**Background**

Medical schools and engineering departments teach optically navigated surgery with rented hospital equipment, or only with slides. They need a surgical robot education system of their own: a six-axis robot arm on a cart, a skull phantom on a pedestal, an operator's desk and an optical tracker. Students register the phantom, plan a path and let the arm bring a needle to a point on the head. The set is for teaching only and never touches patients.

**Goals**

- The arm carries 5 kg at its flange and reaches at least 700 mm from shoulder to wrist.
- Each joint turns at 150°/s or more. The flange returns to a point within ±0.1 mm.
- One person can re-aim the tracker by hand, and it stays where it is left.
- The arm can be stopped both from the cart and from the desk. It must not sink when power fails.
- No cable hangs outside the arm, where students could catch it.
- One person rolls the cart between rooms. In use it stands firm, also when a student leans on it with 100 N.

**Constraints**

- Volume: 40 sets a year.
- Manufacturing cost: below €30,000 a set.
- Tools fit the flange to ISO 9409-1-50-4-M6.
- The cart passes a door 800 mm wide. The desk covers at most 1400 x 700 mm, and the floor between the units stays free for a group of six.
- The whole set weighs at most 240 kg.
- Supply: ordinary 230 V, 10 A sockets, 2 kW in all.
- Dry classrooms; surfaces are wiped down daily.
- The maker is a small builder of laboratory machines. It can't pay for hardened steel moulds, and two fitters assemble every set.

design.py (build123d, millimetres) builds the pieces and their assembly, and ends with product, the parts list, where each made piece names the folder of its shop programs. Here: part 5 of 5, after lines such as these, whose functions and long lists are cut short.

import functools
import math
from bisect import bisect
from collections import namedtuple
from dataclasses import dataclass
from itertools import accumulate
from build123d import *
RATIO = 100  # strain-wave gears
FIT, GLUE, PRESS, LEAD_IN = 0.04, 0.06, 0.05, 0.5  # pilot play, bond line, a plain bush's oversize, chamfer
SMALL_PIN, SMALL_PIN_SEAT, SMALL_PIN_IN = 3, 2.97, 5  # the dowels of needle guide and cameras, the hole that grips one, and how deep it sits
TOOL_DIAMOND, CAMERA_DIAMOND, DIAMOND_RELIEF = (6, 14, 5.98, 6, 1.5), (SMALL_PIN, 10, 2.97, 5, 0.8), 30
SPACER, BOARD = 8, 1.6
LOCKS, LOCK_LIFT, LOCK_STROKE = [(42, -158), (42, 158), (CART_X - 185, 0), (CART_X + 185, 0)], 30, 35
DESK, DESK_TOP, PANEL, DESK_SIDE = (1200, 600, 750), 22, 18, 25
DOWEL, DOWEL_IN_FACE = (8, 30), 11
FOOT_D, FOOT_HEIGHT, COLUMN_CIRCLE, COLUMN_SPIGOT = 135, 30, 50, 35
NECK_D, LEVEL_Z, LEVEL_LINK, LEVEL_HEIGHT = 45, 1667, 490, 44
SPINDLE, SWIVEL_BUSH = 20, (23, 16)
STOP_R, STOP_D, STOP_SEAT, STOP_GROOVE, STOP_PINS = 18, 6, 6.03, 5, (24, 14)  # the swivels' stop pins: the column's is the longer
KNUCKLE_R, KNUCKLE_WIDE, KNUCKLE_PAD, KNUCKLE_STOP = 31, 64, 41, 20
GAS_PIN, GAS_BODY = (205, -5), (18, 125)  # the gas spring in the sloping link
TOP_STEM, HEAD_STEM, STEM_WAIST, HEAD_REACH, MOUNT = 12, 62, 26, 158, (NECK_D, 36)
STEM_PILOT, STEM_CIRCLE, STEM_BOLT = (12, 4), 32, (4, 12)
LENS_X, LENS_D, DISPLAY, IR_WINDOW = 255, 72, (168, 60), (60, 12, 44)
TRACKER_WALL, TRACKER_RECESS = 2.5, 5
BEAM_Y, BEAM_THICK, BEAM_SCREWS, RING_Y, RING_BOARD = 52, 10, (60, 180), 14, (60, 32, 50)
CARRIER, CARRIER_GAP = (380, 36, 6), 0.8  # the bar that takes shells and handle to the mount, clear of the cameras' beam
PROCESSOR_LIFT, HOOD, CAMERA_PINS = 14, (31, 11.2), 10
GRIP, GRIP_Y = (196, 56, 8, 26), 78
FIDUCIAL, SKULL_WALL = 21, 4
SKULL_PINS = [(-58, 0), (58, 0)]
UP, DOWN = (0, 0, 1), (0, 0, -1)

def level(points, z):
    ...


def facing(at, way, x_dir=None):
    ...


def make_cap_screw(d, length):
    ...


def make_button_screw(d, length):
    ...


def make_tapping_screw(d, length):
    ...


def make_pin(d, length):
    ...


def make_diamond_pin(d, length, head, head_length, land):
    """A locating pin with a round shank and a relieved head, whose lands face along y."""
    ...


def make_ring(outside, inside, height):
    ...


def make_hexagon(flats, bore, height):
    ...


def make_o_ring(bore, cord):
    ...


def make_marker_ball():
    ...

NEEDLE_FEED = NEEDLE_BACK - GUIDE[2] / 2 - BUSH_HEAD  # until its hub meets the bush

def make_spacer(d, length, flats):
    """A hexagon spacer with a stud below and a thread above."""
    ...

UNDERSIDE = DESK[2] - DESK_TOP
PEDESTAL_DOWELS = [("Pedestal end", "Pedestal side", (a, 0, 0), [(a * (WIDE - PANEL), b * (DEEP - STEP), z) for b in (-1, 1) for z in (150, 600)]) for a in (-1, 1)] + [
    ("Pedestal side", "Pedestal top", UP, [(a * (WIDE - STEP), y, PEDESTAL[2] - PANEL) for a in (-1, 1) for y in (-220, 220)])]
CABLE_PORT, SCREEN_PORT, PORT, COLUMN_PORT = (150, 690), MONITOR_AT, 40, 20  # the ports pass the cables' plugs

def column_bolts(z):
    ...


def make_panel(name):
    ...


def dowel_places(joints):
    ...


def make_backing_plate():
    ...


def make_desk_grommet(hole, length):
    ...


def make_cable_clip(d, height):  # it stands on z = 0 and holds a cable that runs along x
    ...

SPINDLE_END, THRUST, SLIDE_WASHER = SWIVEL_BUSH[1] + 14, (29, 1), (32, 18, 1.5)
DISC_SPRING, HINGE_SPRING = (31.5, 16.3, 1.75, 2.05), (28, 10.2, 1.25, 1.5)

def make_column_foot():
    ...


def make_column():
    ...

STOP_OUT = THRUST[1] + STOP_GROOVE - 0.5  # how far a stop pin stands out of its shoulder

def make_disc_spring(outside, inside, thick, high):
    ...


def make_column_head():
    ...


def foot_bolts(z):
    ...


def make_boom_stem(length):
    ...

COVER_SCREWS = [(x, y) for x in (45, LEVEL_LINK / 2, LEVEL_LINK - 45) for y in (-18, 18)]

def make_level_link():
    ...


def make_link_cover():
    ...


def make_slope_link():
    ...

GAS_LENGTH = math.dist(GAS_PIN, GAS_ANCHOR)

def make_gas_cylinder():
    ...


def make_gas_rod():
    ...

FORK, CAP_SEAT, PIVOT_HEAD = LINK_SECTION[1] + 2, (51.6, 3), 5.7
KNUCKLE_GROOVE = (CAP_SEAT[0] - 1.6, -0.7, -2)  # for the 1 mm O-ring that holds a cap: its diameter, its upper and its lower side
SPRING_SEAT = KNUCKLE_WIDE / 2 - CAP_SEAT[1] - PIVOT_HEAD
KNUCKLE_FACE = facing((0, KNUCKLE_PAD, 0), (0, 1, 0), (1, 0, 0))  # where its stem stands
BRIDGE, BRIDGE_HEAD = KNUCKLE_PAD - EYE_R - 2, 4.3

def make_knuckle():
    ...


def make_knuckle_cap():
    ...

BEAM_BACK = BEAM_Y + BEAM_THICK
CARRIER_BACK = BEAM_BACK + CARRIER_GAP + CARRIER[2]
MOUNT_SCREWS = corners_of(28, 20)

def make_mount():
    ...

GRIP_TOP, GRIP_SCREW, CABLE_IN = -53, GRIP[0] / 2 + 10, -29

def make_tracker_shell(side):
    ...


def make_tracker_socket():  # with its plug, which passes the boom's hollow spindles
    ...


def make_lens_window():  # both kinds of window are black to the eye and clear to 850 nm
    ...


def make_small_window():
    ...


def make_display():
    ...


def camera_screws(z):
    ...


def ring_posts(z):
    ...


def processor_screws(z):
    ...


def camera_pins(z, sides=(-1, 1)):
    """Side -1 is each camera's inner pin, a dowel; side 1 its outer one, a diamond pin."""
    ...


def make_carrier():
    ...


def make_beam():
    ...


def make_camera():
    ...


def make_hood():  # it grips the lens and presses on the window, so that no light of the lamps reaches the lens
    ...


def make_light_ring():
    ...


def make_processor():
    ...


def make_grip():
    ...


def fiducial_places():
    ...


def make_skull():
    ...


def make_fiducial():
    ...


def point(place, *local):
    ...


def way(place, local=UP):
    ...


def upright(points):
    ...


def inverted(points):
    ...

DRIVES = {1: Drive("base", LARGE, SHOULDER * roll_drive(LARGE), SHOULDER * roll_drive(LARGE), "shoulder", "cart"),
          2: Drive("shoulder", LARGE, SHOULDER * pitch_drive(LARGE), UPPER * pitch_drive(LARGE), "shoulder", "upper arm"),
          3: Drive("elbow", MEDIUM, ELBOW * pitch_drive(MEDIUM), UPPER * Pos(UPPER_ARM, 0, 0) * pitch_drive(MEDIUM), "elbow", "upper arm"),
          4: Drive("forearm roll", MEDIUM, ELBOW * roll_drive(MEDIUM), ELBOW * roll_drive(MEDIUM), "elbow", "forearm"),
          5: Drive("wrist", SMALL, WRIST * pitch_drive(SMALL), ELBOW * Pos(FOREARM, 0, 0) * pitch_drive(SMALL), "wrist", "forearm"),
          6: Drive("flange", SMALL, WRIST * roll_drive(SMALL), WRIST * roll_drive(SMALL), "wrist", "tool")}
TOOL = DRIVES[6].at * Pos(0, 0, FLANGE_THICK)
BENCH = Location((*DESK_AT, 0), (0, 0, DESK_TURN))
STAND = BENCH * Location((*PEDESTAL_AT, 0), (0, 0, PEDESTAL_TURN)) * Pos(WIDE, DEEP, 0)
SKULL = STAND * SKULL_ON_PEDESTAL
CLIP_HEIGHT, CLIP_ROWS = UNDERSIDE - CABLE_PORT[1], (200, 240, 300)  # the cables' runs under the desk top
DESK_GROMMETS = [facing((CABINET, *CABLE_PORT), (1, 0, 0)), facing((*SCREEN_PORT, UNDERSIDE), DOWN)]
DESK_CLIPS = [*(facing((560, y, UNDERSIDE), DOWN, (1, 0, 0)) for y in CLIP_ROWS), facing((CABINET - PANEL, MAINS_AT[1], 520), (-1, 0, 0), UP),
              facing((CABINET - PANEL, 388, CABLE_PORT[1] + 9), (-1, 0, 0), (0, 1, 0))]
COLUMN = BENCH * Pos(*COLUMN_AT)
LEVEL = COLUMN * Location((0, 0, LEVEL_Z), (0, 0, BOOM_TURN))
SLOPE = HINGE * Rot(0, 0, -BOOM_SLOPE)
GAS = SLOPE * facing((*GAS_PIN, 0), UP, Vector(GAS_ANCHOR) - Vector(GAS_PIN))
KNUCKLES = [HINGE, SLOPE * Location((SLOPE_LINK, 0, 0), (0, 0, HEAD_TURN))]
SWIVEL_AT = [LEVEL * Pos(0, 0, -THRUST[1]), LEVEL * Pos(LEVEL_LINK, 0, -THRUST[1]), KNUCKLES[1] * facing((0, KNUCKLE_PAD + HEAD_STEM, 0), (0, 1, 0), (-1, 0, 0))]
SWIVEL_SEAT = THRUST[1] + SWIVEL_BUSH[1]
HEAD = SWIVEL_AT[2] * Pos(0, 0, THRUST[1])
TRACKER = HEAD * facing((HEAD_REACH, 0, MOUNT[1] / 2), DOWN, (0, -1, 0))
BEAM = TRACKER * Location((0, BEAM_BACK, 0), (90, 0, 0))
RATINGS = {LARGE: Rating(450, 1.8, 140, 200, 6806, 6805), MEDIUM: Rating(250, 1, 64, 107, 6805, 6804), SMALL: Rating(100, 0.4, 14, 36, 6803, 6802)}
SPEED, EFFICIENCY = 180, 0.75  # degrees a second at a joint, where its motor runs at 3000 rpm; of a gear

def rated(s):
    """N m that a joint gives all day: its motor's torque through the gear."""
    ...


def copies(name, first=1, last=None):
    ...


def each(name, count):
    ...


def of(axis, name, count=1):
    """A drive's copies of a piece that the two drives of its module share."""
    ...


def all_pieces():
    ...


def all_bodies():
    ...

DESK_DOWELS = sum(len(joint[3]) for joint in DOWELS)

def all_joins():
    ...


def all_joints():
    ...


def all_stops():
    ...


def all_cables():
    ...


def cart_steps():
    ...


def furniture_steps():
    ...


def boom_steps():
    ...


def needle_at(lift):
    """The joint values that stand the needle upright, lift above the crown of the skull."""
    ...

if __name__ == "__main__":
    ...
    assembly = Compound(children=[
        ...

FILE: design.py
        *[BENCH * at * make_desk_grommet(PORT, PANEL) for at in DESK_GROMMETS],  # Desk grommet
        *[BENCH * at * make_cable_clip(6.5, CLIP_HEIGHT) for at in DESK_CLIPS],  # Desk clip
        COLUMN * Pos(0, 0, UNDERSIDE - 5) * make_backing_plate(),  # Backing plate-1
        COLUMN * facing((0, 0, UNDERSIDE - 5), DOWN) * make_desk_grommet(COLUMN_PORT, 5),  # Column grommet-1
        *[COLUMN * p * make_cap_screw(8, 45) for p in inverted(column_bolts(UNDERSIDE - 5))],  # Column bolt
        COLUMN * Pos(0, 0, DESK[2]) * make_column_foot(),  # Column foot-1
        COLUMN * Pos(0, 0, DESK[2] + FOOT_HEIGHT) * make_column(),  # Column-1
        SWIVEL_AT[0] * make_column_head(),  # Column head-1
        LEVEL * make_level_link(),  # Level link-1
        LEVEL * Pos(0, 0, LEVEL_HEIGHT) * make_link_cover(),  # Link cover-1
        *[LEVEL * p * make_button_screw(3, 8) for p in upright(level(COVER_SCREWS, LEVEL_HEIGHT + 2))],  # Cover screw
        SWIVEL_AT[1] * make_boom_stem(TOP_STEM),  # Top stem-1
        SWIVEL_AT[2] * make_boom_stem(HEAD_STEM),  # Head stem-1
        *[at * make_ring(THRUST[0], SPINDLE + 0.3, THRUST[1]) for at in SWIVEL_AT],  # Thrust washer
        *[at * Pos(0, 0, THRUST[1]) * make_ring(SWIVEL_BUSH[0] + PRESS, SPINDLE + 0.03, SWIVEL_BUSH[1] - 1) for at in SWIVEL_AT],  # Swivel bush
        *[at * Pos(0, 0, SWIVEL_SEAT) * make_ring(*SLIDE_WASHER) for at in SWIVEL_AT],  # Swivel washer
        *[at * Pos(0, 0, SWIVEL_SEAT + SLIDE_WASHER[2]) * make_disc_spring(*DISC_SPRING) for at in SWIVEL_AT],  # Disc spring
        *[at * Pos(0, 0, SWIVEL_SEAT + SLIDE_WASHER[2] + DISC_SPRING[3]) * make_hexagon(24, 16, 8) for at in SWIVEL_AT],  # Swivel nut
        SWIVEL_AT[0] * Pos(-STOP_R, 0, STOP_OUT - STOP_PINS[0]) * make_pin(STOP_D, STOP_PINS[0]),  # Column stop-1
        *[at * Pos(STOP_R, 0, STOP_OUT - STOP_PINS[1]) * make_pin(STOP_D, STOP_PINS[1]) for at in SWIVEL_AT[1:]],  # Swivel stop
        *[at * KNUCKLE_FACE * p * make_cap_screw(*STEM_BOLT) for at in KNUCKLES for p in inverted(foot_bolts(BRIDGE_HEAD - BRIDGE))],  # Stem bolt
        *[at * make_knuckle() for at in KNUCKLES],  # Knuckle
        SLOPE * make_slope_link(),  # Sloping link-1
        *[at * Pos(0, 0, z) * make_ring(33, 8.4, 1) for at in KNUCKLES for z in (-FORK / 2, FORK / 2 - 1)],  # Friction washer
        *[at * Pos(0, 0, SPRING_SEAT) * make_disc_spring(*HINGE_SPRING) for at in KNUCKLES],  # Hinge spring
        *[at * Pos(0, 0, SPRING_SEAT + HINGE_SPRING[3]) * make_cap_screw(8, 55) for at in KNUCKLES],  # Pivot screw
        *[at * Pos(0, -KNUCKLE_STOP, -27.5) * make_pin(STOP_D, 55) for at in KNUCKLES],  # Hinge stop
        *[at * Pos(0, 0, -15) * make_ring(10 + PRESS, 8.05, 30) for at in KNUCKLES],  # Pivot bush
        SLOPE * Pos(*GAS_PIN, -17.5) * make_pin(6, 35),  # Gas spring pin-1
        GAS * make_gas_cylinder(),  # Gas cylinder-1
        GAS * make_gas_rod(),  # Gas rod-1
        *[at * facing((0, 0, s * KNUCKLE_WIDE / 2), (0, 0, s)) * make_knuckle_cap() for at in KNUCKLES for s in (1, -1)],  # Knuckle cap
        *[at * Pos(0, 0, s * (KNUCKLE_WIDE + sum(KNUCKLE_GROOVE[1:])) / 2) * make_o_ring(KNUCKLE_GROOVE[0], 1) for at in KNUCKLES for s in (1, -1)],  # Cap ring
        *[SLOPE * facing((x, 16, 0), (0, -1, 0), (1, 0, 0)) * make_cable_clip(4, 5) for x in (75, GAS_PIN[0])],  # Boom clip
        HEAD * make_mount(),  # Tracker mount-1
        BEAM * Pos(0, 0, BEAM_BACK - CARRIER_BACK) * make_carrier(),  # Shell carrier-1
        *[BEAM * p * make_ring(9, 4.3, CARRIER_GAP) for p in inverted(level(MOUNT_SCREWS, 0))],  # Beam washer
        BEAM * make_beam(),  # Optical beam-1
        *[BEAM * p * make_pin(SMALL_PIN, 10) for p in upright(camera_pins(BEAM_THICK - SMALL_PIN_IN, [-1]))],  # Camera dowel
        *[BEAM * p * make_diamond_pin(*CAMERA_DIAMOND) for p in upright(camera_pins(BEAM_THICK - SMALL_PIN_IN, [1]))],  # Camera diamond pin
        *[BEAM * p * make_cap_screw(4, 25) for p in upright(level(MOUNT_SCREWS, BEAM_THICK - 4.5))],  # Beam screw
        *[BEAM * Pos(a * LENS_X, 0, BEAM_THICK) * make_camera() for a in (-1, 1)],  # Camera
        *[BEAM * p * make_button_screw(3, 16) for p in inverted(camera_screws(0))],  # Camera screw
        *[BEAM * Pos(a * LENS_X, 0, BEAM_BACK - RING_Y + 1) * make_hood() for a in (-1, 1)],  # Lens hood
        *[BEAM * p * make_spacer(3, BEAM_Y - RING_Y, 5.5) for p in upright(ring_posts(BEAM_THICK))],  # Ring spacer
        *[BEAM * Location((a * LENS_X, 0, BEAM_BACK - RING_Y), (0, 0, 90 - 90 * a)) * make_light_ring() for a in (-1, 1)],  # Light ring
        *[BEAM * p * make_button_screw(3, 8) for p in upright(ring_posts(BEAM_BACK - RING_Y + BOARD) + processor_screws(BEAM_THICK + PROCESSOR_LIFT + 2))],  # Tracker screw
        *[BEAM * p * make_spacer(3, PROCESSOR_LIFT, 5.5) for p in upright(processor_screws(BEAM_THICK))],  # Processor spacer
        BEAM * Pos(0, 0, BEAM_THICK + PROCESSOR_LIFT) * make_processor(),  # Processor-1
        TRACKER * facing((0, 0, CABLE_IN), (0, 1, 0)) * make_tracker_socket(),  # Tracker socket-1
        TRACKER * make_tracker_shell(-1),  # Right tracker shell-1
        TRACKER * make_tracker_shell(1),  # Left tracker shell-1
        *[TRACKER * facing((a * x, CARRIER_BACK + 4, 0), (0, 1, 0)) * make_cap_screw(4, 10) for a in (-1, 1) for x in BEAM_SCREWS],  # Shell screw
        *[TRACKER * Location((a * LENS_X, 2, 0), (90, 0, 0)) * make_lens_window() for a in (-1, 1)],  # Lens window
        TRACKER * Location((0, 4, IR_WINDOW[2]), (90, 0, 0)) * make_small_window(),  # Small window-1
        TRACKER * Location((0, TRACKER_RECESS, 0), (90, 0, 0)) * make_display(),  # Display-1
        TRACKER * Location((0, GRIP_Y + GRIP[3] / 2, GRIP_TOP), (90, 0, 0)) * make_grip(),  # Tracker handle-1
        *[TRACKER * p * make_tapping_screw(4.2, 16) for p in inverted([(a * GRIP_SCREW, GRIP_Y, GRIP_TOP - 4) for a in (-1, 1)])],  # Grip screw
        STAND * make_panel("Pedestal top"),  # Pedestal top-1
        *[STAND * Rot(0, 0, a) * make_panel("Pedestal side") for a in (0, 180)],  # Pedestal side
        *[STAND * Rot(0, 0, a) * make_panel("Pedestal end") for a in (0, 180)],  # Pedestal end
        SKULL * make_skull(),  # Skull-1
        *[SKULL * Pos(*p, -DOWEL_IN_FACE) * make_pin(DOWEL[0] - 0.1, DOWEL[1]) for p in SKULL_PINS],  # Skull pin
        *[SKULL * p * make_fiducial() for p in fiducial_places()],  # Fiducial post
        *[SKULL * p * Pos(0, 0, FIDUCIAL) * make_marker_ball() for p in fiducial_places()],  # Fiducial ball
    ])
    product = {
        "name": "Surgical robot education system",
        "yearly": 40,
        "pieces": all_pieces(),
        "bodies": all_bodies(),
        "joins": all_joins(),
        "joints": all_joints(),
        "stops": all_stops(),
        "loops": [{"between": ["gas rod", "upper knuckle"], "at": list(point(GAS, GAS_LENGTH, 0, 0)), "axis": way(GAS)}],
        "couples": [{"follows": f"{d.joint} rotor", "drive": d.joint, "ratio": RATIO if a % 2 else -RATIO, "between": of(a, "Wave generator") + of(a, "Flexspline"), "unit": True} for a, d in DRIVES.items()],
        # With 5 kg the base's crossed rollers carry 102 N m of their running 156; the shoulder's peak and a stop on the brakes stay under half of what they bear standing.
        "drives": [*({"joint": d.joint, "by": of(a, "Stator") + of(a, "Rotor"), "rated": rated(d.size), "peak": RATINGS[d.size].peak, "speed": SPEED, "brake": True} for a, d in DRIVES.items()),
                   *({"joint": f"lock {k}", "by": [f"Floor lock-{k}", f"Lock foot-{k}"], "rated": 500, "peak": 700, "speed": 20, "brake": True} for k in range(1, len(LOCKS) + 1))],
        "tools": [{"on": "Tool flange-1", "at": list(TOOL.position), "payload_kg": 5}],
        # 230 V 10 A: mains inlet (switch, fuses, filter) to both supplies; its earth to a screw of its own on the base plate, which carries the equalisation stud.
        # Base plate, frame and arm plate are left bare where they are bolted together, and so share that earth.
        # 230 V 10 A: the desk's own inlet to computer and monitor.
        # 48 V 31 A: power supply, safety unit's contactors, controller, then the harness through the hollow shafts to the six drive boards; the chopper takes braking energy.
        # The controller shares 1200 W among the axes, so that the set stays within 2 kW. Each thinner lead starts at a fuse: 4 mm2 25 A, 2.5 mm2 20 A, 0.75 mm2 7 A, the tool's lead 2 A.
        # Each board (18, 10 and 3 A at peak torque) feeds its motor (three orange wires) and brake (two blue wires), measures the three phase currents both ways,
        # and reads both encoder rings through its read head; the last also reads the teach keys and feeds the tool socket. No lead passes the flange's axis.
        # 24 V 8 A: logic supply to controller, safety unit and fan, and through the safety unit's contacts to the lock driver, which reads the lock switch and feeds the four floor locks.
        # Stop: the cart's button is wired to the safety unit, and so is the desk's, through link box and network socket. Either cuts the 48 V and the lock driver's 24 V, and the brakes close.
        # The two mains cords and the 10 m link cable from desk to cart come in the box and plug into their sockets; supplies, controller and safety unit are wired by one cable a pair
        # 24 V 1 A: computer, through column and boom, to the tracker's socket and processor, which feeds cameras and display (5 V) and the light rings (12 V).
        "cables": all_cables(),
        "order": cart_steps() + furniture_steps() + boom_steps(),
        "beside": ["Pedestal top-1", "Skull-1", *copies("Dowel", DESK_DOWELS + 1, DESK_DOWELS + len(dowel_places(PEDESTAL_DOWELS))),
                   *(c for name, n in (("Pedestal side", 2), ("Pedestal end", 2), ("Skull pin", 2), ("Fiducial post", 4), ("Fiducial ball", 4)) for c in each(name, n))],
        # The needle is shown in its guide throughout; in class it is there only while the arm stands still.
        "show": [{"move": {**{f"lock {k}": LOCK_LIFT for k in range(1, len(LOCKS) + 1)}, "column swivel": 45, "boom swivel": -115, "boom lift": 15, "head tilt": -15, "head pan": 12,
                           "base": 25, "forearm roll": 50, "wrist": -25, "flange": -60}, "seconds": 2},
                 {"move": needle_at(70), "seconds": 1.6}, {"move": needle_at(NEEDLE_FEED + 1) | {"thumbscrew": 360}, "seconds": 0.8}, {"move": {"needle": -NEEDLE_FEED}, "seconds": 0.6},
                 {"move": {"needle": 0}, "seconds": 0.4}, {"move": needle_at(90) | {"thumbscrew": 0}, "seconds": 0.6},
                 {"move": {"base": 0, "shoulder": 0, "elbow": 0, "wrist": 0}, "seconds": 1}],
        "spec": {"grams": 210000, "volts": 230, "watts": 2000, "mates": [["Tool flange-1", "PCD 50"]]},
    }
